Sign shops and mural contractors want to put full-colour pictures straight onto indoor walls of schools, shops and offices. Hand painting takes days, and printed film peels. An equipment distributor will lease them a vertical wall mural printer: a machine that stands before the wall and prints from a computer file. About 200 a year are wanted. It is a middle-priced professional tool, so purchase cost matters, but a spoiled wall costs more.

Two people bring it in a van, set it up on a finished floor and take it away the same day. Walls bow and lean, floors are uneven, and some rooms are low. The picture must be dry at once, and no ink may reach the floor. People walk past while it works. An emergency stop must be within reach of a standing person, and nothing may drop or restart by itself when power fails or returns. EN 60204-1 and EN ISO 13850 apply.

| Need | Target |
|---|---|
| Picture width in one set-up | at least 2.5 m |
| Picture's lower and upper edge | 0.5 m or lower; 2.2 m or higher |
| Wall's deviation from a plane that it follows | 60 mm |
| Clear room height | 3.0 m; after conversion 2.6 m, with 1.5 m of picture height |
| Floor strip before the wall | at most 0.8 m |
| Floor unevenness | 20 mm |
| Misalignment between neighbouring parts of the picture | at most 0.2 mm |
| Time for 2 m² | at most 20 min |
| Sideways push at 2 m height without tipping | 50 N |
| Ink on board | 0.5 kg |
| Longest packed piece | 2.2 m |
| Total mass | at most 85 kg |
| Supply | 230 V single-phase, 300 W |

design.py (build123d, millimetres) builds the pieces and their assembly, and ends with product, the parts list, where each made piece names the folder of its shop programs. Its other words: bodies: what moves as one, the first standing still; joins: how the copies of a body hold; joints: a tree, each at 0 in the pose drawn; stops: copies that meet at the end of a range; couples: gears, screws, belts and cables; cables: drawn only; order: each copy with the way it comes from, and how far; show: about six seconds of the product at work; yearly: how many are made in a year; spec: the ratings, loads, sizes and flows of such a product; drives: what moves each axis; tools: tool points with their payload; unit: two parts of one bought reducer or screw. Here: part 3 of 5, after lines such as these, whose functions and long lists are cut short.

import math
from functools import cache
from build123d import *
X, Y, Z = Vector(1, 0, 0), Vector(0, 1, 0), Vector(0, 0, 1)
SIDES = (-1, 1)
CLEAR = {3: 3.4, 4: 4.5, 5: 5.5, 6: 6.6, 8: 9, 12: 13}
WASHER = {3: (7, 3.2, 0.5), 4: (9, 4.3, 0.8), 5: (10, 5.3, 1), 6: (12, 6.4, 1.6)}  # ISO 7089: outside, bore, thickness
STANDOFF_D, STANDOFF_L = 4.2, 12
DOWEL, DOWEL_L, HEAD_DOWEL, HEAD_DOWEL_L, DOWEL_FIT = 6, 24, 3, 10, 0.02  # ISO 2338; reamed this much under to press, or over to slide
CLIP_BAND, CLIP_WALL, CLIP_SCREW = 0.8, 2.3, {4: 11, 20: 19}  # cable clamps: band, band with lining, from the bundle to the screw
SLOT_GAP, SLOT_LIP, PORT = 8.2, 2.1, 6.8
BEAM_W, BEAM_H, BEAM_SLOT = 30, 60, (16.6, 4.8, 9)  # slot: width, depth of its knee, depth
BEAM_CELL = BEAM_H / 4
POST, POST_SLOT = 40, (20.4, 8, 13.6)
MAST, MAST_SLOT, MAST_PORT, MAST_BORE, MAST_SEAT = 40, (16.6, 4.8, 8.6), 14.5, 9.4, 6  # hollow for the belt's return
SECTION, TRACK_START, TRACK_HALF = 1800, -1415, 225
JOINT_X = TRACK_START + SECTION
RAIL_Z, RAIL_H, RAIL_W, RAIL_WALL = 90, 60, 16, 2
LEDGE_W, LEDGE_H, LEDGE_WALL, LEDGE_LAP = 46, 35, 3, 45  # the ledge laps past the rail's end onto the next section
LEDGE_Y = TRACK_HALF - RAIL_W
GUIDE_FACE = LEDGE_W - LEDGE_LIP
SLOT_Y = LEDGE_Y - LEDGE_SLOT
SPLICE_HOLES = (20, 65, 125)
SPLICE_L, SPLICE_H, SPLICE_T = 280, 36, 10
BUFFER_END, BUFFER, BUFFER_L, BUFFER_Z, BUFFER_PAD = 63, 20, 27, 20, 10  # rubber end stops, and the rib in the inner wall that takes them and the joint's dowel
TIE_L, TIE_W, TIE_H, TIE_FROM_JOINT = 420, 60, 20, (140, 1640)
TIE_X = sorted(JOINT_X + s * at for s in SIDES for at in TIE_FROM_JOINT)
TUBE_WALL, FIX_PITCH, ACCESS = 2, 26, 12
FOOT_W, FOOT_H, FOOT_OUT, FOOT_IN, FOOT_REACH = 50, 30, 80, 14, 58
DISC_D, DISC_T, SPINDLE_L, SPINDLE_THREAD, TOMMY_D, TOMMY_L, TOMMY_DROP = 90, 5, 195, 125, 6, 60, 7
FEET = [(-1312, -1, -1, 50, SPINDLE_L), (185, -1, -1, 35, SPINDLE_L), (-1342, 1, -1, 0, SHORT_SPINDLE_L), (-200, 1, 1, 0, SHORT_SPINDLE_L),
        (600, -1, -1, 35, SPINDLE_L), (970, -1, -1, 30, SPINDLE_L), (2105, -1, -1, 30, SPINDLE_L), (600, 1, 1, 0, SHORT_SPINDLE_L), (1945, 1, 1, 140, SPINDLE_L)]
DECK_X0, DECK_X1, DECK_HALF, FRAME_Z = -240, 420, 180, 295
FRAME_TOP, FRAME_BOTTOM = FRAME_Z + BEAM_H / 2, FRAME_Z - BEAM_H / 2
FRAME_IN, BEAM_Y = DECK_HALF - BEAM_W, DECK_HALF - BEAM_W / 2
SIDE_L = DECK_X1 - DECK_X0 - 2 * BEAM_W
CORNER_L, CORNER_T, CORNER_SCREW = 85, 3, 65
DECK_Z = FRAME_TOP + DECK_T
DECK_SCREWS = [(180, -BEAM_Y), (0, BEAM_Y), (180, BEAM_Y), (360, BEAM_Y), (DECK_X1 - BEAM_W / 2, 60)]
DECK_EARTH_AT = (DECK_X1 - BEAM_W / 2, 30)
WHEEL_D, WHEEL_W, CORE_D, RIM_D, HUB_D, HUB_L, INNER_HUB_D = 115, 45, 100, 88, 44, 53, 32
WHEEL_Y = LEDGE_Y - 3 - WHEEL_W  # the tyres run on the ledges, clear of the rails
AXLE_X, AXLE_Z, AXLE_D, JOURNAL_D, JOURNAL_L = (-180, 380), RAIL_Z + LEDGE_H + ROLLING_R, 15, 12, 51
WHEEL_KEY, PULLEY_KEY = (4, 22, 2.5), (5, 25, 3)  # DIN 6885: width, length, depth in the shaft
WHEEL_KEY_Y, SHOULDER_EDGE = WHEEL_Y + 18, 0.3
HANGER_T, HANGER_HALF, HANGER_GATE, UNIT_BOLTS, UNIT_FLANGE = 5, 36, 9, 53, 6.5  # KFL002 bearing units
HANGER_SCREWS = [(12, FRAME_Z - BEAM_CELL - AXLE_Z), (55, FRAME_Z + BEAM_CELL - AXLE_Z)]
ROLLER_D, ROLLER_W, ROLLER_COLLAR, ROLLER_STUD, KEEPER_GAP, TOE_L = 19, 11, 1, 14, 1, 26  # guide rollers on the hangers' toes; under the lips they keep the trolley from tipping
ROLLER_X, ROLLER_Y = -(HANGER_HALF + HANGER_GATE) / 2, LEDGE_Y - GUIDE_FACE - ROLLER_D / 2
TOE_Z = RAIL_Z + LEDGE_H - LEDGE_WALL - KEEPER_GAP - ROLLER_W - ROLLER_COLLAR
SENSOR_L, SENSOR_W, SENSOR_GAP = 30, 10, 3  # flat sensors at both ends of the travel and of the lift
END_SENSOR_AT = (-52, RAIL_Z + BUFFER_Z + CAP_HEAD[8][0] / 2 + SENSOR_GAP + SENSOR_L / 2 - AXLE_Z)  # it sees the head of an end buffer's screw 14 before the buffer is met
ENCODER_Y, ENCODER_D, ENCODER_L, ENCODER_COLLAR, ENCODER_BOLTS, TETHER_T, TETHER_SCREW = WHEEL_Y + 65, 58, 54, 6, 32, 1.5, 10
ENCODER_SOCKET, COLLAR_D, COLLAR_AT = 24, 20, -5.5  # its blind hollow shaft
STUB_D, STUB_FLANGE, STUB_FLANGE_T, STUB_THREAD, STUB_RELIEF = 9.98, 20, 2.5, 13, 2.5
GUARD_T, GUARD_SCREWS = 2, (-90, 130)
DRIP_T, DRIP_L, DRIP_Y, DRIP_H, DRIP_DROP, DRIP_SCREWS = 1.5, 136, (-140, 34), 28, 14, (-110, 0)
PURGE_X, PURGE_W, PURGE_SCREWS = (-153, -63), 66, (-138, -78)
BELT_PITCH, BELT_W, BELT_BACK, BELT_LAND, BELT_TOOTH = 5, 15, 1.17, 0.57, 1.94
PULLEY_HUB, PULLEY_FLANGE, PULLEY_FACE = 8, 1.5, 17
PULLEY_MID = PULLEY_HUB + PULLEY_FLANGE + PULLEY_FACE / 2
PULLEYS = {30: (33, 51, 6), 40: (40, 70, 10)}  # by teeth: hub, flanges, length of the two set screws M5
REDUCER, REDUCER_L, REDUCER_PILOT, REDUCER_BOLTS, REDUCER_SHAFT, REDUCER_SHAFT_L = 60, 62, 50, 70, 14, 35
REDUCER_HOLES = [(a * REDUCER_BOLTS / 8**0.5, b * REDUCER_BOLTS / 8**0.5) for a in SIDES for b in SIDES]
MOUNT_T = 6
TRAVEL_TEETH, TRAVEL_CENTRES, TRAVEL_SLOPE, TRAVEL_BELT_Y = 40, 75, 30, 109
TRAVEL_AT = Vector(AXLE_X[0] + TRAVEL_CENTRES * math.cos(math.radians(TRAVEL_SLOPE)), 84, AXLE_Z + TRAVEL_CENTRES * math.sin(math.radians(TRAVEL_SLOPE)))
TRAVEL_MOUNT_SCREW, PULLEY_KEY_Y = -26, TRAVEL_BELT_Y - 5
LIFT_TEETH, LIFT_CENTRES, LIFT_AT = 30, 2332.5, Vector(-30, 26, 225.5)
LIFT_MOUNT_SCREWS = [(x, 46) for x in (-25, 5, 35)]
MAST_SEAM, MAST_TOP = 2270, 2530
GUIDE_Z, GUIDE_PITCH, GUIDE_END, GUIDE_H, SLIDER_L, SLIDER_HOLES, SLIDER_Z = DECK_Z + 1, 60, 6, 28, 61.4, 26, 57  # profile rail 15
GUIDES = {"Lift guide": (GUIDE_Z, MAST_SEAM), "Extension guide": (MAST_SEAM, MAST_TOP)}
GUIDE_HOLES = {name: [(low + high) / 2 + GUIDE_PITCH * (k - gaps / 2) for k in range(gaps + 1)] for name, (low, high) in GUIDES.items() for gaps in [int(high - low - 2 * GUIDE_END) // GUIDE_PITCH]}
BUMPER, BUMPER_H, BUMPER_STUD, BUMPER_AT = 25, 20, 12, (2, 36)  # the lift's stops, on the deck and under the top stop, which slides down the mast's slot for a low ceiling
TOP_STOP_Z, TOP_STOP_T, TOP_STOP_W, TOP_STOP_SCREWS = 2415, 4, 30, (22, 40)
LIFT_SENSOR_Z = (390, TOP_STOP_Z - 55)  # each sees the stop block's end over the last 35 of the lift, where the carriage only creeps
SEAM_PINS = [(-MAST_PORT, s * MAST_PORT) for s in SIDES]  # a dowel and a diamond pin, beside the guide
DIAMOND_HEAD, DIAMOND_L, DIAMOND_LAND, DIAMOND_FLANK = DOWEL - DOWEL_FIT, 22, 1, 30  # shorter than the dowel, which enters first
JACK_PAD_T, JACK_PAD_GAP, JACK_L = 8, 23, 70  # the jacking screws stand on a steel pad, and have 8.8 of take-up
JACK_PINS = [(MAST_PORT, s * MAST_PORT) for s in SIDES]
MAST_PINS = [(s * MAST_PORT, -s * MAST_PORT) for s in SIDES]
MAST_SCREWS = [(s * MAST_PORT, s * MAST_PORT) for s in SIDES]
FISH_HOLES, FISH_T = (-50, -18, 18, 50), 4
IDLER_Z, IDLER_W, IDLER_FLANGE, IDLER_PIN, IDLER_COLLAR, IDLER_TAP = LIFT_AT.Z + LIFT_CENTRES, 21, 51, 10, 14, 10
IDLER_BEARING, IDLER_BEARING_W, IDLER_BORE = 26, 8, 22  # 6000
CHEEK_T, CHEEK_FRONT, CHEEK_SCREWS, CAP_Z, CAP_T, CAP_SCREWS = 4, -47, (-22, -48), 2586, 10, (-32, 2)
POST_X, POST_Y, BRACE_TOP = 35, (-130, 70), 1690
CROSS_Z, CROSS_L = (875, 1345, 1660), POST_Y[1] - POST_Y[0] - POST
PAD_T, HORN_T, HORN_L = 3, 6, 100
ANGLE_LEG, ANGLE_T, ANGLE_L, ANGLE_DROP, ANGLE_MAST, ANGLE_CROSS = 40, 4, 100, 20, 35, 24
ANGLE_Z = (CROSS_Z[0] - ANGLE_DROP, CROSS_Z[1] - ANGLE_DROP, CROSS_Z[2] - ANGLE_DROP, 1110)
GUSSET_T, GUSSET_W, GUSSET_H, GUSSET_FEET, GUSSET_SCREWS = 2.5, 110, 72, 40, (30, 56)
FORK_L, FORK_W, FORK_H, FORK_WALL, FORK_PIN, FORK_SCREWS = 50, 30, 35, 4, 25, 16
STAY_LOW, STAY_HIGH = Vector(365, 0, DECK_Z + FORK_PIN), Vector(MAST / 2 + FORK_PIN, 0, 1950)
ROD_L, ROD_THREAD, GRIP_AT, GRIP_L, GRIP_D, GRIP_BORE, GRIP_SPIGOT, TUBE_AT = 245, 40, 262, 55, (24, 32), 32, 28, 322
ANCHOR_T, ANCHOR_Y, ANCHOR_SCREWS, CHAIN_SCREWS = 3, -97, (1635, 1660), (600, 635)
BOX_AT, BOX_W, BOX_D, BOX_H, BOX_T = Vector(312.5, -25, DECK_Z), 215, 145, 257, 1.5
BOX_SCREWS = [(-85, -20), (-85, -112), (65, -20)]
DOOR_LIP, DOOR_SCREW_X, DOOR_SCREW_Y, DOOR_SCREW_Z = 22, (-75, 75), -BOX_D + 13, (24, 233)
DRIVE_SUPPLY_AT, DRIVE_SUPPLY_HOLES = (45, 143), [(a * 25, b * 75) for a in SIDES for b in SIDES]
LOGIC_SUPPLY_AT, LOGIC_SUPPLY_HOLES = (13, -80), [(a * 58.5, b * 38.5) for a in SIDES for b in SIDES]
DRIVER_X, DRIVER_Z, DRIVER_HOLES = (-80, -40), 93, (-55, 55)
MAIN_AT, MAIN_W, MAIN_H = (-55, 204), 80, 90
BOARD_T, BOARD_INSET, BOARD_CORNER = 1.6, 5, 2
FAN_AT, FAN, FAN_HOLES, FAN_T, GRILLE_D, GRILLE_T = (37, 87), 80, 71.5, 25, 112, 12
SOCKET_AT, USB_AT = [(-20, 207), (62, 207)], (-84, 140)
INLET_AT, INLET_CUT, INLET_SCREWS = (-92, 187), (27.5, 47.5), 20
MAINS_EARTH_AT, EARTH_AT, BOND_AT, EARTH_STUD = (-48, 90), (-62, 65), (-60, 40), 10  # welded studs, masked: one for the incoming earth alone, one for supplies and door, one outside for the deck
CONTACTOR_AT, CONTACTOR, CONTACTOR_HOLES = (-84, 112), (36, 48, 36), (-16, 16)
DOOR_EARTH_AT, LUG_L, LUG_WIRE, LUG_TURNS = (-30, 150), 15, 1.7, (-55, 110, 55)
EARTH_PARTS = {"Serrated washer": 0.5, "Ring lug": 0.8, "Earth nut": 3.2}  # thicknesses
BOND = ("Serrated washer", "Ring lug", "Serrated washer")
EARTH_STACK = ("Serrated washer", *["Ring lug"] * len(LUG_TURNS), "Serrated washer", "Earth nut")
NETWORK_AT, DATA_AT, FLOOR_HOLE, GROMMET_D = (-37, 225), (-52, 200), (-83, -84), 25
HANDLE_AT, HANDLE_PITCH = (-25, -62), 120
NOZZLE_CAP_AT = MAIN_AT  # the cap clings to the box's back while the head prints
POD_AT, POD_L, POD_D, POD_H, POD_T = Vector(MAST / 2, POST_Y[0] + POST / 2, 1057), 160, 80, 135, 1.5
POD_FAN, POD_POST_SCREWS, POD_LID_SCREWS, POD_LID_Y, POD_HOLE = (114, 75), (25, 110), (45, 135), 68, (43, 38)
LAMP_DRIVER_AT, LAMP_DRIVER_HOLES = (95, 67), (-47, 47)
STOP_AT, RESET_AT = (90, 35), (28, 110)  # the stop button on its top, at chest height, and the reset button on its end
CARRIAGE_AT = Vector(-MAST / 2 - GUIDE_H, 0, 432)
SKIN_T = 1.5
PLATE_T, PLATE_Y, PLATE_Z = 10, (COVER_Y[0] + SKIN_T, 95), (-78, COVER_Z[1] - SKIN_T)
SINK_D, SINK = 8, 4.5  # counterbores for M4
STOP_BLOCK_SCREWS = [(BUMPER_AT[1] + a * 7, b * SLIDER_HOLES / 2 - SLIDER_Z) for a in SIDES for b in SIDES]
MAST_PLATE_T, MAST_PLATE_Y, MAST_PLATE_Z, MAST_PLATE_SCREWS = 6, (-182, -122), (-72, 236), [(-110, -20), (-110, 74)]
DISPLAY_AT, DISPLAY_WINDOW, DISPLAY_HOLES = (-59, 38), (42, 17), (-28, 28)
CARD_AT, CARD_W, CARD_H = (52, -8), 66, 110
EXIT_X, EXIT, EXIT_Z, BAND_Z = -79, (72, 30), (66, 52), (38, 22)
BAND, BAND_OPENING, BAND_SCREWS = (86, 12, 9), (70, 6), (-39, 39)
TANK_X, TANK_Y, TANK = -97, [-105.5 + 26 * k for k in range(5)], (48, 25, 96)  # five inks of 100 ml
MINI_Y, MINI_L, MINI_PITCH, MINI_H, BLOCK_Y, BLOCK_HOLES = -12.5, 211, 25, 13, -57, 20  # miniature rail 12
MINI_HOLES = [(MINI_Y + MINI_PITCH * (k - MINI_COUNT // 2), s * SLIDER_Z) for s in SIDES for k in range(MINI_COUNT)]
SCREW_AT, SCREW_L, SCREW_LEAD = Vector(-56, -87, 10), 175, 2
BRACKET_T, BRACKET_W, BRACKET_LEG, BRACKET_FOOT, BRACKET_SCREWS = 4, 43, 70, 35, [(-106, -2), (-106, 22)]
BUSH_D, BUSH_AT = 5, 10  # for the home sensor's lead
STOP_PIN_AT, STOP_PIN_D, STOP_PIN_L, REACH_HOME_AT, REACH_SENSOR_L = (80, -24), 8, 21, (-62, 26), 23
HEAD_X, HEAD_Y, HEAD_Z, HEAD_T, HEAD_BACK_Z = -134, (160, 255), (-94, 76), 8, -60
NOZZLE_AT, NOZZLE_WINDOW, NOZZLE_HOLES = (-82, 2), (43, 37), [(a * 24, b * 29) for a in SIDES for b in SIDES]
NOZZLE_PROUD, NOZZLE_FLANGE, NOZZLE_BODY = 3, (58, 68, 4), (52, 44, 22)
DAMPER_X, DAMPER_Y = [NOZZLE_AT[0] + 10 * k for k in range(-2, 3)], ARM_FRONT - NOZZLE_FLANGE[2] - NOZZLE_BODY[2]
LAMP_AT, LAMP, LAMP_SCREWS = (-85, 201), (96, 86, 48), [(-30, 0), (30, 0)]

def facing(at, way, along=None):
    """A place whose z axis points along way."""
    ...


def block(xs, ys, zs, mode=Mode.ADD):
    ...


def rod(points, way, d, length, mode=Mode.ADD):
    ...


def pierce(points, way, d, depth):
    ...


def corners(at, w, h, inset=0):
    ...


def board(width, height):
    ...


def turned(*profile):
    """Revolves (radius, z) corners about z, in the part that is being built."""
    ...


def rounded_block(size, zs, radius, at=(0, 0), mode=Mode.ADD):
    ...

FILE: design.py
def make_angle_plug():
    with BuildPart() as plug:
        turned((10, 3), (12.5, 3), (12.5, 14), (11, 15), (11, 33), (8, 36), (0, 36), (0, 11.5), (10, 11.5))
        rod([(0, 0, 25)], X, 15, 26)
    return plug.part


def make_network_plug():
    with BuildPart() as plug:
        turned((10, 3), (12.5, 3), (12.5, 14), (10, 16), (9, 24), (6, 30), (0, 30), (0, 11.5), (10, 11.5))
    return plug.part


def make_probe_plug():
    with BuildPart() as plug:
        turned((6, 0), (7.5, 0), (7.5, 8), (8.5, 9), (8.5, 32), (6, 35), (0, 35), (0, 8.5), (6, 8.5))
        rod([(0, 0, 28)], X, 10, 14)
    return plug.part


def make_barrel(m, length, stub=0):
    """A threaded sensor or laser, whose face is at z = 0."""
    with BuildPart() as barrel:
        turned((0, -0.5), (m / 2 - 2, -0.5), (m / 2 - 1.5, 0), (m / 2, 0), (m / 2, -length), (0, -length))
        if stub:
            rod([(0, 0, -length)], -Z, 12, stub)
    return barrel.part


def make_flat_sensor(length=SENSOR_L):
    """It looks along its length."""
    with BuildPart() as sensor:
        block((-length / 2, length / 2), (-SENSOR_W / 2, SENSOR_W / 2), (0, SENSOR_W))
        pierce([(0, 0, 0)], Z, 3.2, SENSOR_W)
    return sensor.part


def make_contactor():
    with BuildPart() as contactor:
        rounded_block(CONTACTOR[:2], (0, CONTACTOR[2]), 4)
        rod([(s * 9, 12, CONTACTOR[2]) for s in SIDES], Z, 8, 6)  # main terminals
        block((-6, 6), (-18, -12), (CONTACTOR[2], CONTACTOR[2] + 6))  # the coil's socket
        pierce([(0, y, 0) for y in CONTACTOR_HOLES], Z, 4, 8)
    return contactor.part


def make_inlet():
    with BuildPart() as inlet:
        rounded_block((50, 51.5), (0, 3), 6)
        rounded_block((INLET_CUT[0] - 0.5, INLET_CUT[1] - 0.5), (-24, 0), 2.5)
        block((-12, 12), (-22, -5), (-14, 3), Mode.SUBTRACT)  # IEC C14
        block((-10, 10), (8, 21), (3, 7))  # rocker
        block((-12, 12), (-3, 5), (3, 4))  # fuse drawer
        with Locations(*[(s * INLET_SCREWS, 0, 3) for s in SIDES]):
            CounterSinkHole(CLEAR[3] / 2, 3.36, 3, 90)
    return inlet.part


def make_cord_plug():
    with BuildPart() as plug:
        block((-12.03, 12.03), (-22, -5), (-14, 3))  # IEC C13
        rounded_block((28, 18), (4.5, 32), 4, (0, -14))
        rod([(0, -14, 3)], Z, 13, 45)
    return plug.part


def make_supply(length, width, holes, m, deep):
    with BuildPart() as supply:
        block((-length / 2, length / 2), (-width / 2, width / 2), (0, 30))
        block((length / 2 - 17, length / 2), (-width / 2 + 2, width / 2 - 2), (16, 30), Mode.SUBTRACT)  # screw terminals
        with Locations((-10, 0, 30)):
            with GridLocations(12, 1, length // 16, 1):
                Box(4, width - 30, 2, mode=Mode.SUBTRACT)
        pierce([(x, y, 0) for x, y in holes], Z, m, deep + 1)
    return supply.part


def make_driver():
    with BuildPart() as driver:
        block((-17, 17), (-60, 60), (0, 2.5))
        block((-17, 17), (-48, 48), (0, 66))
        for y in (-24, 22):  # plug-in terminals for power and motor, and for signals
            block((-5, 7), (y - 18, y + 18), (66, 75))
        with Locations((-17, 0, 34)):
            with GridLocations(1, 10, 1, 9):
                Box(12, 6, 56, mode=Mode.SUBTRACT)
        pierce([(0, y, 0) for y in DRIVER_HOLES], Z, CLEAR[4], 2.5)
    return driver.part


def make_lamp_driver():
    with BuildPart() as driver:
        rounded_block((104, 50), (0, 30), 3)
        pierce([(x, 0, 0) for x in LAMP_DRIVER_HOLES], Z, 4, 8)
    return driver.part


def make_fan():
    with BuildPart() as fan:
        rounded_block((FAN, FAN), (0, FAN_T), 4)
        pierce([(0, 0, 0)], Z, FAN - 4, FAN_T)
        pierce([(x, y, 0) for x, y in corners((0, 0), FAN_HOLES, FAN_HOLES)], Z, 4.3, FAN_T)
        rod([(0, 0, 0)], Z, 38, FAN_T - 1)
        with PolarLocations(28, 4):
            Box(22, 4, 3, align=(Align.CENTER, Align.CENTER, Align.MIN))
        with PolarLocations(26.5, 7):
            with Locations(Location((0, 0, 14), (35, 0, 0))):
                Box(19, 19, 1.2)
    return fan.part


def make_finger_guard():
    with BuildPart() as guard:
        with BuildSketch():
            for r in (38, 30, 22, 14, 6):
                Circle(r + 0.8)
                Circle(r - 0.8, mode=Mode.SUBTRACT)
            with PolarLocations(28.5, 4, 45):
                Rectangle(45, 2.4)
            with GridLocations(FAN_HOLES, FAN_HOLES, 2, 2):
                Circle(4.2)
                Circle(2.2, mode=Mode.SUBTRACT)
        extrude(amount=1.5)
    return guard.part


def make_grille():
    r = GRILLE_D / 2
    with BuildPart() as grille:
        turned((38, 0), (r, 0), (r, GRILLE_T - 4), (r - 4, GRILLE_T), (0, GRILLE_T), (0, GRILLE_T - 3), (38, GRILLE_T - 3))
        with BuildSketch(Plane.XY.offset(GRILLE_T)):
            for ring in (35, 28, 21, 14):
                Circle(ring + 2)
                Circle(ring - 2, mode=Mode.SUBTRACT)
            for turn in (0, 90):
                Rectangle(GRILLE_D, 4, rotation=turn, mode=Mode.SUBTRACT)
        extrude(amount=-3, mode=Mode.SUBTRACT)
        screws = corners((0, 0), FAN_HOLES, FAN_HOLES)
        pierce([(x, y, 0) for x, y in screws], Z, CLEAR[4], 3)
        pierce([(x, y, 3) for x, y in screws], Z, 8.4, GRILLE_T)
    return grille.part


def make_handle():
    with BuildPart() as handle:
        with BuildSketch(Plane.XZ) as outline:
            Polygon((-76, 0), (-50, 0), (-46, 27), (46, 27), (50, 0), (76, 0), (72, 42), (-72, 42), align=None)
            fillet([v for v in outline.vertices() if v.Y > 0], 8)
        extrude(amount=14, both=True)
        pierce([(s * HANDLE_PITCH / 2, 0, 0) for s in SIDES], Z, 6, 13)
    return handle.part


def make_display():
    with BuildPart() as display:
        block((-32, 32), (-16, 16), (0, BOARD_T))
        block((-24, 24), (-12, 12), (BOARD_T, BOARD_T + 10))
        pierce([(x, 0, 0) for x in DISPLAY_HOLES], Z, 3.2, BOARD_T)
    return display.part


def make_tact_switch():
    with BuildPart() as switch:
        block((-3, 3), (-3, 3), (0, 3.5))
        rod([(0, 0, 0)], Z, 3.5, 13)
    return switch.part


def make_head_card():
    with BuildPart() as card:
        add(board(CARD_W, CARD_H))
        block((-20, 20), (-10, 25), (BOARD_T, 16))  # heat sink of the firing amplifiers
        block((-22, 22), (-42, -34), (BOARD_T, 7))  # ribbon socket
        block((-20, 20), (36, 46), (BOARD_T, 13))  # supply and data sockets
    return card.part


def make_ink_tank():
    with BuildPart() as tank:
        rounded_block(TANK[:2], (0, TANK[2]), 3)
        rod([(0, 0, TANK[2])], Z, 20, 10)  # vented cap
        rod([(TANK[0] / 2, 0, 12)], X, 3, 4)  # outlet
        pierce([(0, 0, 0)], Z, 4, 7)
    return tank.part


def make_print_head():
    t, (w, h, deep) = NOZZLE_FLANGE[2], NOZZLE_BODY
    with BuildPart() as head:
        rounded_block(NOZZLE_FLANGE[:2], (-t, 0), 3)
        rounded_block([side - 1.4 for side in NOZZLE_WINDOW], (0, HEAD_T + NOZZLE_PROUD), 3)
        block((-w / 2, w / 2), (-h / 2, h / 2), (-t - deep, -t))
        rod([(x - NOZZLE_AT[0], 0, -t - deep) for x in DAMPER_X], -Z, 3, 8)
        with Locations((0, 0, HEAD_T + NOZZLE_PROUD)):
            with GridLocations(1, 5, 1, 5):  # nozzle rows
                Box(28, 1, 0.4, mode=Mode.SUBTRACT)
        pierce([(x, y, 0) for x, y in NOZZLE_HOLES], -Z, CLEAR[3], t)
    return head.part


def make_nozzle_cap():
    """Pushed over the head's nose, it shuts out light and air; a syringe on its port primes the five lines and clears the nozzles."""
    with BuildPart() as cap:
        rounded_block([side + 4 for side in NOZZLE_WINDOW], (0, 8), 5)
        rounded_block([side - 2 for side in NOZZLE_WINDOW], (0, 5), 3, mode=Mode.SUBTRACT)
        rod([(0, -12, 8)], Z, 7, 7)
        pierce([(0, -12, 0)], Z, 4, 15)
    return cap.part


def make_damper():
    with BuildPart() as damper:
        block((-4.5, 4.5), (-12, 16), (0, 36))
        rod([(0, 16, 24)], Y, 3, 5)  # inlet
        pierce([(0, 0, 0)], Z, 3, 8.5)
    return damper.part


def make_lamp():
    w, d, h = LAMP
    with BuildPart() as lamp:
        rounded_block((w, d), (0, h), 4)
        block((-30, 30), (d / 2 - 3, d / 2), (12, 32), Mode.SUBTRACT)  # the LEDs' window
        with Locations((0, 12, h)):
            with GridLocations(8, 1, 9, 1):  # air inlet over its own fan
                Box(3, 40, 4, mode=Mode.SUBTRACT)
        pierce([(x, y, 0) for x, y in LAMP_SCREWS], Z, 4, 8)
        pierce([(-12, -28, h)], -Z, 12, 8)
    return lamp.part


def make_lamp_plug():
    with BuildPart() as plug:
        rod([(0, 0, -8)], Z, 12, 8)
        rounded_block((18, 30), (0, 13), 7)
    return plug.part


# ======================================================================== Where each copy sits, in the order of assembly
# Set screws, the screws in the axles' ends and the idler's pin, and the encoder stub go in with threadlocker, which the joins leave out
PLACES, BODIES, JOINS, ORDER, SCREWS = {}, {"track": []}, [], [], {}

class Bench:
    """A group that is built aside (or, without a name, the machine itself). Places and ways are given in its frame."""

    def __init__(self, name, body, frame=Location()):
        self.name, self.body, self.frame, self.steps = name, body, frame, [] if name else ORDER

    def way(self, way, place=Location()):
        return [round(v, 4) for v in Location((0, 0, 0), (self.frame * place).orientation).__mul__(Pos(way)).position]

    def put(self, pieces, places, way=None, travel=40, join=None, body=None, **more):
        """Copies of a piece, or of a unit's pieces {name: body}; they come from way, or along their own z. Gives their names."""
        steps, named = {}, []
        for place in places if isinstance(places, list) else [places]:
            for piece, owner in (pieces if isinstance(pieces, dict) else {pieces: body}).items():
                PLACES.setdefault(piece, []).append(self.frame * place)
                named.append(f"{piece}-{len(PLACES[piece])}")
                BODIES.setdefault(owner or self.body, []).append(named[-1])
                steps.setdefault(tuple(self.way(Z, place) if way is None else self.way(way)), []).append(named[-1])
        JOINS.extend([name, *join] for name in named if join)
        self.steps += [{"put": names, **(more or {"from": list(source), "travel": travel})} for source, names in steps.items()]
        return named

    def screws(self, kind, m, length, seats, way, grip=0, body=None, travel=None, washer=False):
        """Screws whose heads face way and lie grip above their seats, or on washers that do."""
        if washer:
            self.put(f"Washer M{m}", [facing(Vector(p) + way * grip, way) for p in seats], travel=3, body=body)
            grip += WASHER[m][2]
        name = f"{kind} screw M{m}x{length}"
        SCREWS[name] = (kind, m, length)
        return self.put(name, [facing(Vector(p) + way * grip, way) for p in seats], travel=travel or length + 2, body=body)

    def nuts(self, seats, face, slot, travel, m=6):
        """Hammer nuts under seats on a profile's face; they slide in from the slot's end."""
        return self.put(f"Hammer nut M{m}", [facing(Vector(p) - face * SLOT_LIP, face, slot) for p in seats], slot, travel)

    def clinch(self, m, seats, way, sheet):
        return self.put(f"Clinch nut M{m}", [facing(p, way) for p in seats], travel=6, join=(sheet, "press"))

    def panel_unit(self, pieces, m, at, way, t, along=None, nut=None):
        names = self.put(pieces, facing(at, way, along), travel=55)
        self.put(nut or f"Panel nut M{m}", facing(Vector(at) - way * t, -way, along), **({"path": [self.way(way * -50), self.way(Y * 60)]} if m > 20 else {"travel": 24}))
        return names

    def clips(self, d, seats, way, along):
        """Cable clamps on a profile's face; each bundle lies against along from its screw."""
        self.put(f"Cable clamp {d}", [facing(p, way, along) for p in seats], travel=30)
        self.screws("Button", 5, 10, seats, way, 2 * CLIP_BAND, washer=True)

    def sensor(self, name, seat, way, along):
        self.put(name, facing(seat, way, along), travel=15)
        self.screws("Button", 3, 16, [seat], way, SENSOR_W)

    def lead_window(self, sheet, k, y, way):
        """Lines a window for the head's leads, and clamps them on the sheet below it."""
        seats = [Vector(EXIT_X + x, y, BAND_Z[k]) for x in BAND_SCREWS]
        self.clinch(3, [p - way * SKIN_T for p in seats], -way, sheet)
        self.put("Edge grommet", facing((EXIT_X, y, EXIT_Z[k]), way, X), travel=8)
        self.put("Band clamp", facing((EXIT_X, y, BAND_Z[k]), way, X), travel=10)
        self.screws("Button", 3, 12, seats, way, BAND[2])

    def take(self, group, way, travel):
        ORDER.append({"group": group.name, "steps": group.steps})
        self.steps.append({"put": [f"@{group.name}"], "from": self.way(way), "travel": travel})


HERE = Location()
machine = Bench(None, "track")


def foot(x, rail, side, handle, length):
    """Gives the foot, and for a long spindle its name and the place of its tommy bar."""
    bench, bar = Bench(f"foot at {x} {'far' if rail > 0 else 'near'}", "track", Location((x, rail * SLOT_Y, 0), (0, 0, 90 + 90 * side))), None
    [bracket] = bench.put("Foot bracket", Pos(0, 0, RAIL_Z - FOOT_H / 2))
    bench.put("Rivet nut", Pos(0, -FOOT_REACH, RAIL_Z - FOOT_H), -Z, 25, join=(bracket, "crimp"))  # set with pliers, which raise a bulge behind the wall
    if length == SPINDLE_L:
        bench.put("Lock nut M12", Pos(0, -FOOT_REACH, RAIL_Z), Z, 10)
        [spindle] = bench.put("Foot spindle", Location((0, -FOOT_REACH, DISC_T), handle), Z, 100)
        bar = spindle, PLACES["Foot spindle"][-1] * facing((-TOMMY_L / 2, 0, length - TOMMY_DROP), X)
    else:
        bench.put("Short spindle", Pos(0, -FOOT_REACH, DISC_T + length), Z, 100)
        bench.put("Lock nut M12", Pos(0, -FOOT_REACH, RAIL_Z - FOOT_H - 8), -Z, 55)
    bench.put("Lock nut M12", Pos(0, -FOOT_REACH, DISC_T + 10), -Z, 20)
    sole = Bench("sole of the " + bench.name, "track", bench.frame * Pos(0, -FOOT_REACH, 0))
    [disc] = sole.put("Foot disc", HERE)
    sole.put("Weld nut", Pos(0, 0, DISC_T), join=(disc, "weld"))
    bench.take(sole, -Z, 15)
    return bench, bar


def track_section(k):
    bench, middle = Bench(f"track section {k + 1}", "track"), TRACK_START + (k + 0.5) * SECTION
    ties, feet = TIE_X[2 * k:2 * k + 2], [f for f in FEET if abs(f[0] - middle) < SECTION / 2]
    seats = [(x + a * FIX_PITCH / 2, s * SLOT_Y, RAIL_Z) for x, s in [(x, s) for x in ties for s in SIDES] + [f[:2] for f in feet] for a in SIDES]
    bench.put("Cross tie", [Pos(x, 0, RAIL_Z - TIE_H / 2) for x in ties], -Z)
    for s in SIDES:
        [side] = bench.put("Far rail" if s > 0 else "Rail", Pos(middle, s * LEDGE_Y, RAIL_Z))
        pin = (middle + SECTION / 2 + LEDGE_LAP - DOWEL_L / 2, s * (LEDGE_Y - GUIDE_FACE + BUFFER_PAD / 2), RAIL_Z + BUFFER_Z)
        bench.put("Dowel", facing(pin, X), travel=15, join=(side, "press"))  # brings the next section's running and guiding faces flush
    bench.nuts(seats, -Z, X, SECTION)
    for place in feet:
        group, bar = foot(*place)
        bench.take(group, -Z, 130)
        if bar:
            bench.put("Tommy bar", bar[1], travel=45, join=(bar[0], "press"))
    bench.screws("Button", 6, 8, seats, -Z, TUBE_WALL)
    for s in SIDES:
        wall = Vector(middle + LEDGE_LAP + SIDES[k] * (SECTION / 2 - BUFFER_END), s * (LEDGE_Y - GUIDE_FACE), RAIL_Z + BUFFER_Z)
        bench.put("End buffer", facing(wall, Y * -s), travel=15)
        bench.screws("Cap", 8, 35, [wall], Y * -s, BUFFER_L, travel=12)
    return bench


def lay_track():
    z = RAIL_Z + RAIL_H / 2
    machine.take(track_section(0), Z, 50)
    machine.take(chassis(), X, JOINT_X + LEDGE_LAP - DECK_X0 + 30)  # rolled on at the open joint, so that its rollers run in under the lips
    machine.put("Splice bar", [facing((JOINT_X, s * (TRACK_HALF - RAIL_WALL), z), Y * -s, X) for s in SIDES], X, SPLICE_L / 2 + 5)
    machine.take(track_section(1), X, SPLICE_L / 2 + 5)
    for s in SIDES:
        machine.screws("Button", 6, 12, [(JOINT_X + a * at, s * TRACK_HALF, z) for a in SIDES for at in SPLICE_HOLES], Y * s)


def set_screw(bench, m, length, place, body):
    """Its tip is at place."""
    SCREWS[f"Set screw M{m}x{length}"] = ("Set", m, length)
    bench.put(f"Set screw M{m}x{length}", place * Pos(0, 0, length), travel=length + 4, body=body)


def fit_pulley(bench, name, teeth, place, bore, body, travel=32):
    """It comes with two set screws: one bears on the key, the other on the shaft."""
    wheel = Bench(name.lower(), body, place)
    wheel.put(name, HERE)
    for way, r in ((X, bore / 2 + 2), (Y, bore / 2)):
        set_screw(wheel, 5, PULLEYS[teeth][2], facing(way * r + Z * (PULLEY_HUB / 2), way), body)
    bench.take(wheel, Vector(*wheel.way(Z)), travel)


BELT_WAY = Vector(TRAVEL_AT.X - AXLE_X[0], 0, TRAVEL_AT.Z - AXLE_Z).normalized()  # the keyways point this way too
ROLLERS = {}


def axle_set(k):
    body, x, inward = ("front axle", "rear axle")[k], AXLE_X[k], X * (1 - 2 * k)
    bench, axis = Bench(body + " set", "trolley"), facing((x, 0, AXLE_Z), Y, BELT_WAY)
    bench.put("Axle", axis, body=body)
    if k == 0:
        bench.put("Pulley key", axis * facing((AXLE_D / 2 - PULLEY_KEY[2], 0, PULLEY_KEY_Y), X, Z), travel=8, body=body)
        fit_pulley(bench, "Axle pulley", TRAVEL_TEETH, axis * Pos(0, 0, TRAVEL_BELT_Y - PULLEY_MID), AXLE_D, body, 130)
    for s in SIDES:
        side, face = Bench(f"{body} {'far' if s > 0 else 'near'} bearing", "trolley"), Vector(x, s * (FRAME_IN - HANGER_T), AXLE_Z)
        sensing, toe = s != SIDES[k], Vector(x, s * ROLLER_Y, TOE_Z) + inward * ROLLER_X
        side.put("Stop hanger" if sensing else "Axle hanger", facing(face + Y * (s * HANGER_T / 2), inward.cross(Z), inward))
        ROLLERS[f"{body} {'far' if s > 0 else 'near'} roller"] = toe
        side.put({"Roller stud": None, "Guide roller": list(ROLLERS)[-1]}, Pos(toe), travel=ROLLER_STUD + 2)
        side.put("Nyloc nut M6", facing(toe - Z * HANGER_T, -Z), travel=12)
        if sensing:
            side.sensor("Limit sensor", face + inward * END_SENSOR_AT[0] + Z * END_SENSOR_AT[1], Y * -s, Z)
        side.put({"Bearing housing": None, "Bearing insert": body}, facing(face, Y * -s, X))
        bolts = [face + X * (a * UNIT_BOLTS / 2) for a in SIDES]
        side.screws("Cap", 6, 20, bolts, Y * -s, UNIT_FLANGE)
        side.put("Nyloc nut M6", [facing(p + Y * (s * HANGER_T), Y * s) for p in bolts], travel=12)
        bench.take(side, Y * s, 100)
        set_screw(bench, 4, 5, facing(face + Vector(AXLE_D / 2, -s * 16.3, 0), X), body)
    for s in SIDES:
        hub = facing((x, s * WHEEL_Y, AXLE_Z), Y * s, BELT_WAY)
        bench.put("Wheel key", hub * facing((JOURNAL_D / 2 - WHEEL_KEY[2], 0, WHEEL_KEY_Y - WHEEL_Y), X, Z), travel=8, body=body)
        bench.put({"Wheel core": body, "Tyre": body}, hub, travel=60)
        if (k, s) == (0, 1):
            bench.put("Encoder stub", hub * Pos(0, 0, HUB_L), travel=16, body=body)
        else:
            bench.put("Wheel washer", hub * Pos(0, 0, HUB_L), travel=5, body=body)
            bench.screws("Button", 6, 16, [(x, s * (WHEEL_Y + HUB_L), AXLE_Z)], Y * s, 3, body)
    return bench


DECK_SEATS = [(x, y, FRAME_TOP) for x, y in DECK_SCREWS]
GUSSET_SEATS = [(POST_X + s * GUSSET_FEET, -BEAM_Y, FRAME_TOP) for s in SIDES]
LEAD_CLIPS = [(x, BEAM_Y, FRAME_BOTTOM) for x in (-85, 115)]  # for the encoder's lead
SENSOR_CLIPS = [(15, BEAM_Y, FRAME_BOTTOM), (255, -BEAM_Y, FRAME_BOTTOM)]  # for the end sensors' leads


def gear_motor(bench, axis, place, turn, body):
    """Motor and reducer go into their mount from behind; place is the reducer's face."""
    back = -Vector(*Bench(None, None).way(Z, place))
    bench.put({f"{axis} reducer": None, f"{axis} motor": None}, place, back, 45)
    bench.steps[-1]["put"] += Bench("shaft", body).put(f"{axis} shaft", place * Rot(0, 0, turn))
    bench.screws("Cap", 5, 14, [(place * Pos(x, y, 0)).position for x, y in REDUCER_HOLES], -back, MOUNT_T)


def chassis():
    bench, cells = Bench("chassis", "trolley"), [FRAME_Z + c * BEAM_CELL for c in SIDES]
    ends = (DECK_X0, DECK_X1)
    guard = [(DECK_X0, y, cells[0]) for y in GUARD_SCREWS]
    mount = [(DECK_X0 + BEAM_W, TRAVEL_AT.Y + TRAVEL_MOUNT_SCREW, z) for z in cells]
    drip, purge = [(DECK_X0 + BEAM_W, y, cells[1]) for y in DRIP_SCREWS], [(x, DECK_HALF, cells[0]) for x in PURGE_SCREWS]
    tether = [(AXLE_X[0] + TETHER_SCREW, BEAM_Y, FRAME_BOTTOM)]
    hangers = {s: [(x - e * dx, s * FRAME_IN, AXLE_Z + dz) for x, e in zip(AXLE_X, SIDES) for dx, dz in HANGER_SCREWS] for s in SIDES}
    joints = {s: [(x - e * CORNER_SCREW, s * DECK_HALF, z) for x, e in zip(ends, SIDES) for z in cells] for s in SIDES}
    bench.put("End beam", facing((DECK_X0 + BEAM_W / 2, -DECK_HALF, FRAME_Z), Y, -X))
    bench.nuts(guard, -X, -Y, 2 * DECK_HALF)
    bench.nuts(mount + drip, X, Y, 2 * DECK_HALF)
    bench.put("Side beam", [facing((DECK_X0 + BEAM_W, s * BEAM_Y, FRAME_Z), X, Y) for s in SIDES])
    for s in SIDES:
        bench.nuts(hangers[s], Y * -s, X, SIDE_L)
        bench.nuts(joints[s] + purge * (s > 0), Y * s, X, SIDE_L)
    bench.nuts(DECK_SEATS[:-1] + GUSSET_SEATS, Z, X, SIDE_L)
    bench.nuts(tether, -Z, X, SIDE_L)
    bench.nuts(LEAD_CLIPS + SENSOR_CLIPS, -Z, X, SIDE_L, 5)
    bench.put("End beam", facing((DECK_X1 - BEAM_W / 2, -DECK_HALF, FRAME_Z), Y, -X), X)
    bench.nuts(DECK_SEATS[-1:], Z, Y, 2 * DECK_HALF)
    for s in SIDES:
        ports = [[(x - e * BEAM_W / 2, s * DECK_HALF, FRAME_Z - c * e * BEAM_CELL) for x, e in zip(ends, SIDES)] for c in SIDES]
        bench.put("Corner plate", [facing((x, s * (DECK_HALF + CORNER_T / 2), FRAME_Z), Y * s, X * -e) for x, e in zip(ends, SIDES)])
        bench.screws("Button", 6, 10, joints[s], Y * s, CORNER_T)
        bench.screws("Button", 8, 20, ports[0] + ports[1] * (s > 0), Y * s, CORNER_T)
        if s < 0:
            bench.put("Star knob", [facing(Vector(p) - Y * CORNER_T, -Y) for p in ports[1]], travel=24)
    for k in (0, 1):
        bench.take(axle_set(k), -Z, 80)
    for s in SIDES:
        bench.screws("Button", 6, 12, hangers[s], Y * -s, HANGER_T)
    drive = Bench("travel drive", "trolley")
    drive.put("Travel mount", Pos(TRAVEL_AT))
    gear_motor(drive, "Travel", facing(TRAVEL_AT, Y, X), -TRAVEL_SLOPE, "travel shaft")
    fit_pulley(drive, "Travel pulley", TRAVEL_TEETH, facing((TRAVEL_AT.X, TRAVEL_BELT_Y - PULLEY_MID, TRAVEL_AT.Z), Y, BELT_WAY), REDUCER_SHAFT, "travel shaft")
    bench.take(drive, X, 120)
    bench.screws("Button", 6, 12, mount, X, MOUNT_T)
    # The belt is endless: it is hung on the axle before the far bearing goes on, and laid over the second pulley here
    bench.put("Travel belt", facing((AXLE_X[0], TRAVEL_BELT_Y - BELT_W / 2, AXLE_Z), Y, BELT_WAY), in_place="wound")
    bench.put("Drip tray", Pos(DECK_X0 + BEAM_W, 0, cells[1]))
    bench.screws("Button", 6, 8, drip, X, DRIP_T)
    bench.put("Purge tray", Pos(0, DECK_HALF, cells[0]), Y)
    bench.screws("Button", 6, 8, purge, Y, DRIP_T)
    bench.put("Drive guard", Pos(DECK_X0, 0, cells[0]), -X, 200)
    bench.screws("Button", 6, 8, guard, -X, GUARD_T)
    encoder, face = Bench("axle encoder", "trolley"), Vector(AXLE_X[0], ENCODER_Y, AXLE_Z)
    encoder.put({"Encoder": None, "Encoder shaft": "front axle"}, facing(face, Y, X))
    encoder.put("Encoder tether", Pos(face), -Y)
    encoder.screws("Button", 3, 6, [face + X * (s * ENCODER_BOLTS / 2) for s in SIDES], -Y, TETHER_T)
    bench.take(encoder, Y, 100)
    set_screw(bench, 3, 5, facing(face + Vector(-STUB_D / 2, COLLAR_AT, 0), -X), "front axle")
    bench.screws("Button", 6, 8, tether, -Z, TETHER_T)
    bench.clips(4, LEAD_CLIPS, -Z, -Y)
    for seat, out in zip(SENSOR_CLIPS, (Y, -Y)):
        bench.clips(4, [seat], -Z, out)
    return bench


def top_fitting():
    bench, axis, z = Bench("top fitting", "trolley"), facing((LIFT_AT.X, 0, IDLER_Z), Y), CAP_Z + CAP_T / 2
    wheel = Bench("idler", "idler", axis)
    [idler] = wheel.put("Idler", HERE)
    for s in SIDES:
        outer, inner = wheel.put({"Idler bearing outer": None, "Idler bearing inner": "trolley"}, facing((0, 0, s * (IDLER_W / 2 - IDLER_BEARING_W)), Z * s), travel=12)
        JOINS.extend([[outer, idler, "press"], [inner, "Idler pin-1", "press"]])
    bench.put("Idler pin", axis)
    bench.take(wheel, Y, 40)
    bench.put("Idler spacer", axis * Pos(0, 0, IDLER_W / 2))
    bench.put("Top cap", Pos(0, 0, CAP_Z))
    for s in SIDES:
        bench.put("Top cheek", Pos(0, s * (MAST + CHEEK_T) / 2, MAST_TOP), Y * s)
        bench.screws("Button", 5, 12, [(LIFT_AT.X, s * MAST / 2, IDLER_Z)], Y * s, CHEEK_T)
        bench.screws("Button", 4, 12, [(x, s * MAST / 2, z) for x in CAP_SCREWS], Y * s, CHEEK_T)
    return bench


def top_stop():
    bench, shelf = Bench("top stop", "trolley"), Vector(*BUMPER_AT, TOP_STOP_Z)
    bench.put("Top stop", Pos(0, MAST / 2, TOP_STOP_Z))
    bench.put("Lift buffer", facing(shelf, -Z), travel=BUMPER_STUD + 2)
    bench.put("Nyloc nut M6", facing(shelf + Z * TOP_STOP_T, Z, X), travel=12)
    bench.sensor("Limit sensor", (POST_X, MAST / 2 + TOP_STOP_T, LIFT_SENSOR_Z[1]), Y, X)
    return bench


ANGLE_SEATS = [(0, -MAST / 2, z + s * ANGLE_MAST) for z in ANGLE_Z for s in SIDES]
FORK_SEATS = [(MAST / 2, 0, STAY_HIGH.Z + s * FORK_SCREWS) for s in SIDES]
MAST_CLIP = (MAST / 2, 0, 2100)  # for the top sensor's lead


def mast():
    bench, half, tall = Bench("mast", "trolley"), MAST / 2, MAST_TOP - DECK_Z
    fish, stop = [(half, 0, MAST_SEAM + z) for z in FISH_HOLES], [(0, half, TOP_STOP_Z + z) for z in TOP_STOP_SCREWS]
    cheeks = {s: [(0, s * half, MAST_TOP + z) for z in CHEEK_SCREWS] for s in SIDES}
    jacks, extension = [(-MAST_PORT, s * MAST_PORT) for s in SIDES], Bench("extension", "trolley")
    bench.put("Mast", Pos(0, 0, DECK_Z))
    [upper] = extension.put("Mast extension", Pos(0, 0, MAST_SEAM))
    extension.put("Dowel", Pos(*SEAM_PINS[0], MAST_SEAM - DOWEL_L / 2), -Z, 15, join=(upper, "press"))
    extension.put("Diamond pin", Pos(*SEAM_PINS[1], MAST_SEAM + DOWEL_L / 2 - DIAMOND_L), -Z, 15, join=(upper, "press"))  # its lands stand square to the line between the pins
    for part, (name, (low, high)) in zip((bench, extension), GUIDES.items()):
        part.put(name, facing((-half, 0, (low + high) / 2), -X, Z))
        part.screws("Cap", 4, 16, [(-half, 0, z) for z in GUIDE_HOLES[name]], -X, 9.7)
    bench.take(extension, Z, 20)
    bench.nuts(ANGLE_SEATS + cheeks[-1], -Y, Z, tall)
    bench.nuts(stop + cheeks[1], Y, Z, 120)
    bench.nuts([MAST_CLIP], X, Z, tall, 5)
    bench.nuts(FORK_SEATS, X, -Z, tall)
    bench.nuts(fish, X, Z, tall)
    bench.put("Fish plate", facing((half, 0, MAST_SEAM), X, Z))
    bench.screws("Button", 6, 10, fish, X, FISH_T)
    bench.clips(4, [MAST_CLIP], X, -Y)
    bench.put("Lift slider", [facing((-half, 0, CARRIAGE_AT.Z + s * SLIDER_Z), -X, Z) for s in SIDES], -Z, 200, body="carriage")
    bench.take(top_stop(), Y, 20)
    bench.screws("Button", 6, 10, stop, Y, TOP_STOP_T)
    [pad] = bench.put("Jack pad", Pos(0, 0, MAST_TOP))
    bench.put("Spring pin", [Pos(x, y, MAST_TOP + JACK_PAD_T - 20) for x, y in JACK_PINS], Z, 25, join=(pad, "press"))
    bench.take(top_fitting(), Z, 80)
    for s in SIDES:
        bench.screws("Button", 6, 10, cheeks[s], Y * s, CHEEK_T)
    bench.put("Lock nut M6", [facing((x, y, CAP_Z + CAP_T), Z, X) for x, y in jacks], travel=10)
    bench.screws("Hex", 6, JACK_L, [(x, y, MAST_TOP + JACK_PAD_T) for x, y in jacks], Z, JACK_L)
    return bench


CROSS_SEATS = [(MAST / 2, -MAST / 2 - ANGLE_CROSS, z + ANGLE_DROP + c * BEAM_CELL) for z in ANGLE_Z for c in SIDES]
ANCHOR_SEATS = [(MAST / 2, ANCHOR_Y, CROSS_Z[2] + c * BEAM_CELL) for c in SIDES]
POD_SEATS = [(POST_X, POD_AT.Y, POD_AT.Z + z) for z in POD_POST_SCREWS]
RISER_CLIPS = [(POST_X + BEAM_W / 2, POD_AT.Y + POD_HOLE[1] + CLIP_SCREW[20], z - BEAM_CELL) for z in CROSS_Z[:2]]
BRACE_CLIPS = [(POST_X + BEAM_W / 2, MAST / 2, z - BEAM_CELL) for z in CROSS_Z[::2]]  # for the top sensor's lead
HOME_SEAT = (POST_X, POST_Y[1] - POST / 2, LIFT_SENSOR_Z[0])
GUSSET_POST_SEATS = [(POST_X, POST_Y[0] - POST / 2, DECK_Z + z) for z in GUSSET_SCREWS]


def brace():
    bench = Bench("brace", "trolley")
    bench.put("Cross beam", [facing((POST_X, POST_Y[0] + POST / 2, z), Y, -X) for z in CROSS_Z])
    bench.nuts(CROSS_SEATS[:6] + ANCHOR_SEATS, -X, -Y, CROSS_L)
    bench.nuts(RISER_CLIPS, X, -Y, CROSS_L, 5)
    bench.nuts(BRACE_CLIPS, X, Y, CROSS_L, 5)
    for s, y in zip(SIDES, POST_Y):
        bench.put("Brace post", Pos(POST_X, y, DECK_Z), Y * s)
        if s < 0:
            bench.nuts(POD_SEATS, Y, -Z, BRACE_TOP)
            bench.nuts(GUSSET_POST_SEATS, -Y, -Z, 80)
        else:
            bench.nuts([HOME_SEAT], -Y, -Z, 80, 3)
        for k, z in enumerate(CROSS_Z):
            pad, t = ("Cable horn", HORN_T) if s < 0 and k else ("Screw pad", PAD_T)
            bench.put(pad, Pos(POST_X, y + s * (POST + t) / 2, z), Y * s)
            bench.screws("Button", 8, 60, [(POST_X, y + s * POST / 2, z + c * BEAM_CELL) for c in SIDES], Y * s, t)
    bench.put("Post cap", [Pos(POST_X, y, BRACE_TOP) for y in POST_Y])
    bench.screws("Button", 8, 12, [(POST_X, y, BRACE_TOP) for y in POST_Y], Z, PAD_T)
    bench.clips(20, RISER_CLIPS, X, Y)
    bench.clips(4, BRACE_CLIPS, X, Y)
    bench.sensor("Home sensor", HOME_SEAT, -Y, X)
    return bench


def lamp_box():
    bench, t = Bench("lamp box", "trolley", Pos(POD_AT)), POD_T
    screws = [(x, 0, z) for x, z in corners(POD_FAN, FAN_HOLES, FAN_HOLES)]
    [box] = bench.put("Lamp box", HERE)
    bench.clinch(4, [Vector(p) + Y * t for p in screws], Y, box)
    bench.clinch(6, [Vector(p) - POD_AT + X * t for p in CROSS_SEATS[6:]], X, box)
    bench.put("Grommet", [facing((*POD_HOLE, 0), -Z), facing((*POD_HOLE, POD_H), Z)], travel=8)
    bench.put("Cable tie", Pos(*POD_HOLE, 3), travel=10)
    bench.put("Fan", facing((POD_FAN[0], 0, POD_FAN[1]), -Y, X))
    bench.put("Finger guard", facing((POD_FAN[0], -FAN_T, POD_FAN[1]), -Y, X))
    bench.screws("Button", 4, 30, screws, -Y, FAN_T + 1.5)
    bench.panel_unit("Reset button", 16, (POD_L, *RESET_AT), X, t)
    bench.panel_unit({"Stop button": None, "Stop button head": None}, 22, (*STOP_AT, POD_H), Z, t)
    return bench


def close_lamp_box(outside):
    bench, t = Bench("lamp box lid", "trolley", Pos(POD_AT)), POD_T
    [lid] = bench.put("Lamp box lid", HERE)
    bench.clinch(4, [(x, POD_LID_Y, 2 * t) for x in POD_LID_SCREWS], Z, lid)
    bench.clinch(4, [(x, POD_LID_Y, POD_H - 2 * t) for x in POD_LID_SCREWS], -Z, lid)
    bench.put("Lamp driver", facing((LAMP_DRIVER_AT[0], POD_D - t, LAMP_DRIVER_AT[1]), -Y, X), travel=25)
    bench.screws("Button", 4, 8, [(LAMP_DRIVER_AT[0] + x, POD_D, LAMP_DRIVER_AT[1]) for x in LAMP_DRIVER_HOLES], Y)
    outside.take(bench, Y, 35)
    for z, way in ((0, -Z), (POD_H, Z)):
        outside.screws("Button", 4, 6, [POD_AT + Vector(x, POD_LID_Y, z) for x in POD_LID_SCREWS], way)


def stacked(names):
    return sum(EARTH_PARTS[name] for name in names)


def earth_stack(bench, at, way, names, along=Z, turns=(0,)):
    """What goes on an earth stud, from the metal up; the serrated washers bite into it and lock the nuts."""
    for k, name in enumerate(names):
        turn = turns[names[:k].count(name)] if name == "Ring lug" else 0
        bench.put(name, facing(Vector(at) + way * stacked(names[:k]), way, along) * Rot(0, 0, turn), travel=20)


def control_box():
    bench, t, half = Bench("control box", "trolley", Pos(BOX_AT)), BOX_T, BOX_W / 2
    posts = corners(MAIN_AT, MAIN_W, MAIN_H, BOARD_INSET)
    ears = [(x, 0, DRIVER_Z + z) for x in DRIVER_X for z in DRIVER_HOLES]
    inlet = [(half, INLET_AT[0] + s * INLET_SCREWS, INLET_AT[1]) for s in SIDES]
    [box] = bench.put("Control box", HERE)
    bench.put("Earth stud", [*[facing((half - t, *at), -X, Y) for at in (MAINS_EARTH_AT, EARTH_AT)], facing((half, *BOND_AT), X)], travel=12, join=(box, "weld"))
    bench.clinch(6, [(x, y, t) for x, y in BOX_SCREWS], Z, box)
    bench.clinch(4, ears, Y, box)
    bench.clinch(3, [Vector(p) - X * t for p in inlet], -X, box)
    bench.put("Standoff", [facing((x, 0, z), -Y) for x, z in posts], Y, 15, join=(box, "press"))
    bench.put("Grommet", facing((*FLOOR_HOLE, t), Z), travel=8)
    bench.put("Cable tie", Location((*FLOOR_HOLE, t + 2), -90), travel=10)
    bench.put("Handle", Pos(*HANDLE_AT, BOX_H))
    bench.screws("Button", 6, 12, [(HANDLE_AT[0] + s * HANDLE_PITCH / 2, HANDLE_AT[1], BOX_H) for s in SIDES], -Z, t)
    bench.put("Drive supply", facing((DRIVE_SUPPLY_AT[0], -t, DRIVE_SUPPLY_AT[1]), -Y, Z), path=[[0, -12, 0], [-10, 0, 0], [0, -BOX_D, 0]])  # past the earth studs
    bench.screws("Button", 4, 6, [(DRIVE_SUPPLY_AT[0] + x, 0, DRIVE_SUPPLY_AT[1] + z) for x, z in DRIVE_SUPPLY_HOLES], Y, washer=True)  # the supplies' maker allows 4 and 2 of thread
    earth_stack(bench, (half - t, *MAINS_EARTH_AT), -X, (*BOND, "Earth nut"))
    earth_stack(bench, (half - t, *EARTH_AT), -X, EARTH_STACK, turns=LUG_TURNS)
    earth_stack(bench, (half, *BOND_AT), X, (*BOND, "Earth nut"), Y)
    for name, x in zip(("Travel driver", "Lift driver"), DRIVER_X):
        bench.put(name, facing((x, -t, DRIVER_Z), -Y, X), travel=BOX_D)
    bench.screws("Button", 4, 8, ears, -Y, t + 2.5)
    bench.put("Main board", facing((MAIN_AT[0], -STANDOFF_L, MAIN_AT[1]), -Y, X), travel=BOX_D)
    bench.screws("Button", 3, 6, [(x, -STANDOFF_L, z) for x, z in posts], -Y, BOARD_T)
    bench.put("Logic supply", Pos(*LOGIC_SUPPLY_AT, t), -Y, BOX_D)
    bench.screws("Button", 3, 4, [(LOGIC_SUPPLY_AT[0] + x, LOGIC_SUPPLY_AT[1] + y, 0) for x, y in LOGIC_SUPPLY_HOLES], -Z, washer=True)
    bench.panel_unit("Network socket", 20, (-half, *NETWORK_AT), -X, t, Z)
    bench.put("Network plug", facing((-half, *NETWORK_AT), -X), travel=12)
    bench.panel_unit("Data gland", 16, (half, *DATA_AT), X, t, nut="Gland nut")
    bench.put("Contactor", facing((half - t, *CONTACTOR_AT), -X, -Y), -Y, 90)
    bench.screws("Button", 4, 8, [(half, CONTACTOR_AT[0], CONTACTOR_AT[1] + z) for z in CONTACTOR_HOLES], X)
    bench.put("Nozzle cap", facing((NOZZLE_CAP_AT[0], 0, NOZZLE_CAP_AT[1]), Y, -X), travel=10, join=(box, "magnet"))
    [socket] = bench.put("Mains inlet", facing((half, *INLET_AT), X, Y))
    bench.screws("Sunk", 3, 8, inlet, X, 3)
    bench.put("Cord plug", facing((half, *INLET_AT), X, Y), travel=20, join=(socket, "press"))  # pushed on by hand, and latched
    door, fan = Bench("control door", "trolley", Pos(BOX_AT)), [(x, -BOX_D, z) for x, z in corners(FAN_AT, FAN_HOLES, FAN_HOLES)]
    [sheet] = door.put("Control door", HERE)
    for s in SIDES:
        door.clinch(4, [(s * (half - 2 * t), DOOR_SCREW_Y, z) for z in DOOR_SCREW_Z], X * -s, sheet)
    door.clinch(4, [(x, DOOR_SCREW_Y, BOX_H - 2 * t) for x in DOOR_SCREW_X], -Z, sheet)
    stud = Vector(DOOR_EARTH_AT[0], t - BOX_D, DOOR_EARTH_AT[1])
    door.put("Earth stud", facing(stud, Y), travel=12, join=(sheet, "weld"))
    earth_stack(door, stud, Y, (*BOND, "Earth nut"))
    door.put("Fan", facing((FAN_AT[0], t - BOX_D, FAN_AT[1]), Y, X))
    door.put("Grille", facing((FAN_AT[0], -BOX_D, FAN_AT[1]), -Y, X))
    door.screws("Button", 4, 35, fan, -Y, 3)
    door.put("Fan nut", [facing(Vector(p) + Y * (t + FAN_T), Y) for p in fan], travel=10)
    door.panel_unit("Data socket", 20, (USB_AT[0], -BOX_D, USB_AT[1]), -Y, t, X)
    for (x, z), way in zip(SOCKET_AT, (X, -Z)):
        door.panel_unit("Round socket", 20, (x, -BOX_D, z), -Y, t, X)
        door.put("Round plug", facing((x, -BOX_D, z), -Y, way), travel=12)
    bench.take(door, -Y, 35)
    for s in SIDES:
        bench.screws("Button", 4, 6, [(s * half, DOOR_SCREW_Y, z) for z in DOOR_SCREW_Z], X * s)
    bench.screws("Button", 4, 6, [(x, DOOR_SCREW_Y, BOX_H) for x in DOOR_SCREW_X], Z)
    return bench


def stay():
    bench = Bench("stay", "trolley", facing(STAY_LOW, STAY_HIGH - STAY_LOW, Y.cross(STAY_HIGH - STAY_LOW)))
    bench.put("Stay rod", HERE)
    bench.put("Lock nut M16", Pos(0, 0, GRIP_AT - 8))
    bench.put("Stay grip", Pos(0, 0, GRIP_AT))
    bench.put("Stay tube", Pos(0, 0, TUBE_AT))
    return bench

def tower():
    bench, under = Bench("tower", "trolley"), FRAME_TOP
    [deck] = bench.put("Deck plate", Pos(0, 0, DECK_Z))
    bench.put("Spring pin", [Pos(x, y, under) for x, y in MAST_PINS], Z, 15, join=(deck, "press"))
    bench.put("Lift buffer", Pos(*BUMPER_AT, DECK_Z), travel=BUMPER_STUD + 2)
    earth_stack(bench, (*DECK_EARTH_AT, DECK_Z), Z, BOND, -Y)
    bench.screws("Button", 4, 8, [(*DECK_EARTH_AT, DECK_Z)], Z, stacked(BOND))
    bench.take(mast(), Z, 20)
    bench.screws("Cap", 6, 25, [(x, y, under) for x, y in MAST_SCREWS], -Z)
    bench.take(brace(), X, 60)
    bench.screws("Cap", 8, 25, [(POST_X, y, under) for y in POST_Y], -Z)
    bench.take(lamp_box(), X, 200)
    bench.screws("Button", 6, 8, POD_SEATS, Y, POD_T, travel=POD_D + 10)
    bench.put("Mast angle", [Location((MAST / 2, -MAST / 2, z), 180) for z in ANGLE_Z], -X, 60)
    bench.screws("Button", 6, 10, ANGLE_SEATS, -Y, ANGLE_T)
    bench.screws("Button", 6, 10, CROSS_SEATS, -X, ANGLE_T)
    close_lamp_box(bench)
    bench.put("Chain anchor", Pos(MAST / 2, 0, CROSS_Z[2]), -X)
    bench.screws("Button", 6, 10, ANCHOR_SEATS, -X, ANCHOR_T)
    bench.put("Stay fork", [facing((MAST / 2, 0, STAY_HIGH.Z), X, Z), Pos(STAY_LOW.X, 0, DECK_Z)])
    bench.screws("Button", 6, 10, FORK_SEATS, X, FORK_WALL)
    bench.screws("Button", 6, 12, [(STAY_LOW.X + s * FORK_SCREWS, 0, DECK_Z) for s in SIDES], Z, FORK_WALL)
    bench.take(stay(), X, 60)
    cheek = FORK_W / 2
    bench.screws("Cap", 6, 40, [STAY_HIGH], Y, cheek)
    bench.screws("Cap", 6, 40, [STAY_LOW], Y, cheek, washer=True)
    bench.put("Wing nut", facing(STAY_HIGH - Y * cheek, -Y, Vector(0.3, 0, 1)), travel=15)
    bench.put("Nyloc nut M6", facing(STAY_LOW - Y * cheek, -Y), travel=12)
    bench.put("Lift mount", Pos(LIFT_AT), -Z)
    bench.screws("Cap", 6, 14, [(x, y, under) for x, y in LIFT_MOUNT_SCREWS], -Z, MOUNT_T)
    bench.take(control_box(), Z, 20)
    bench.screws("Cap", 6, 16, [(BOX_AT.X + x, BOX_AT.Y + y, under) for x, y in BOX_SCREWS], -Z)
    return bench


def carriage_base():
    bench, face = Bench("carriage base", "carriage", Pos(CARRIAGE_AT)), -PLATE_T
    bench.put("Carriage plate", HERE)
    bench.put("Reach guide", [facing((face, MINI_Y, s * SLIDER_Z), -X, Y) for s in SIDES])
    bench.screws("Cap", 3, 10, [(face, y, z) for y, z in MINI_HOLES], -X, 3.5)
    bench.sensor("Reach sensor", (face, *REACH_HOME_AT), -X, Y)
    bench.put("Stop block", Pos(0, BUMPER_AT[1], -SLIDER_Z), X)
    bench.screws("Cap", 4, 16, [(SINK - PLATE_T, y, z) for y, z in STOP_BLOCK_SCREWS], -X)
    bench.put("Motor angle", Location((face, SCREW_AT.Y + BRACKET_T, SCREW_AT.Z), 180), -X)
    bench.put("Cable bush", facing((face - BUSH_AT, SCREW_AT.Y, REACH_HOME_AT[1]), -Y), travel=8)
    bench.screws("Cap", 4, 12, [(face, y, z) for y, z in BRACKET_SCREWS], -X, BRACKET_T)
    bench.put("Chain bracket", HERE, X)
    bench.screws("Button", 4, 12, [(0, y, z) for y, z in MAST_PLATE_SCREWS], X, MAST_PLATE_T)
    return bench
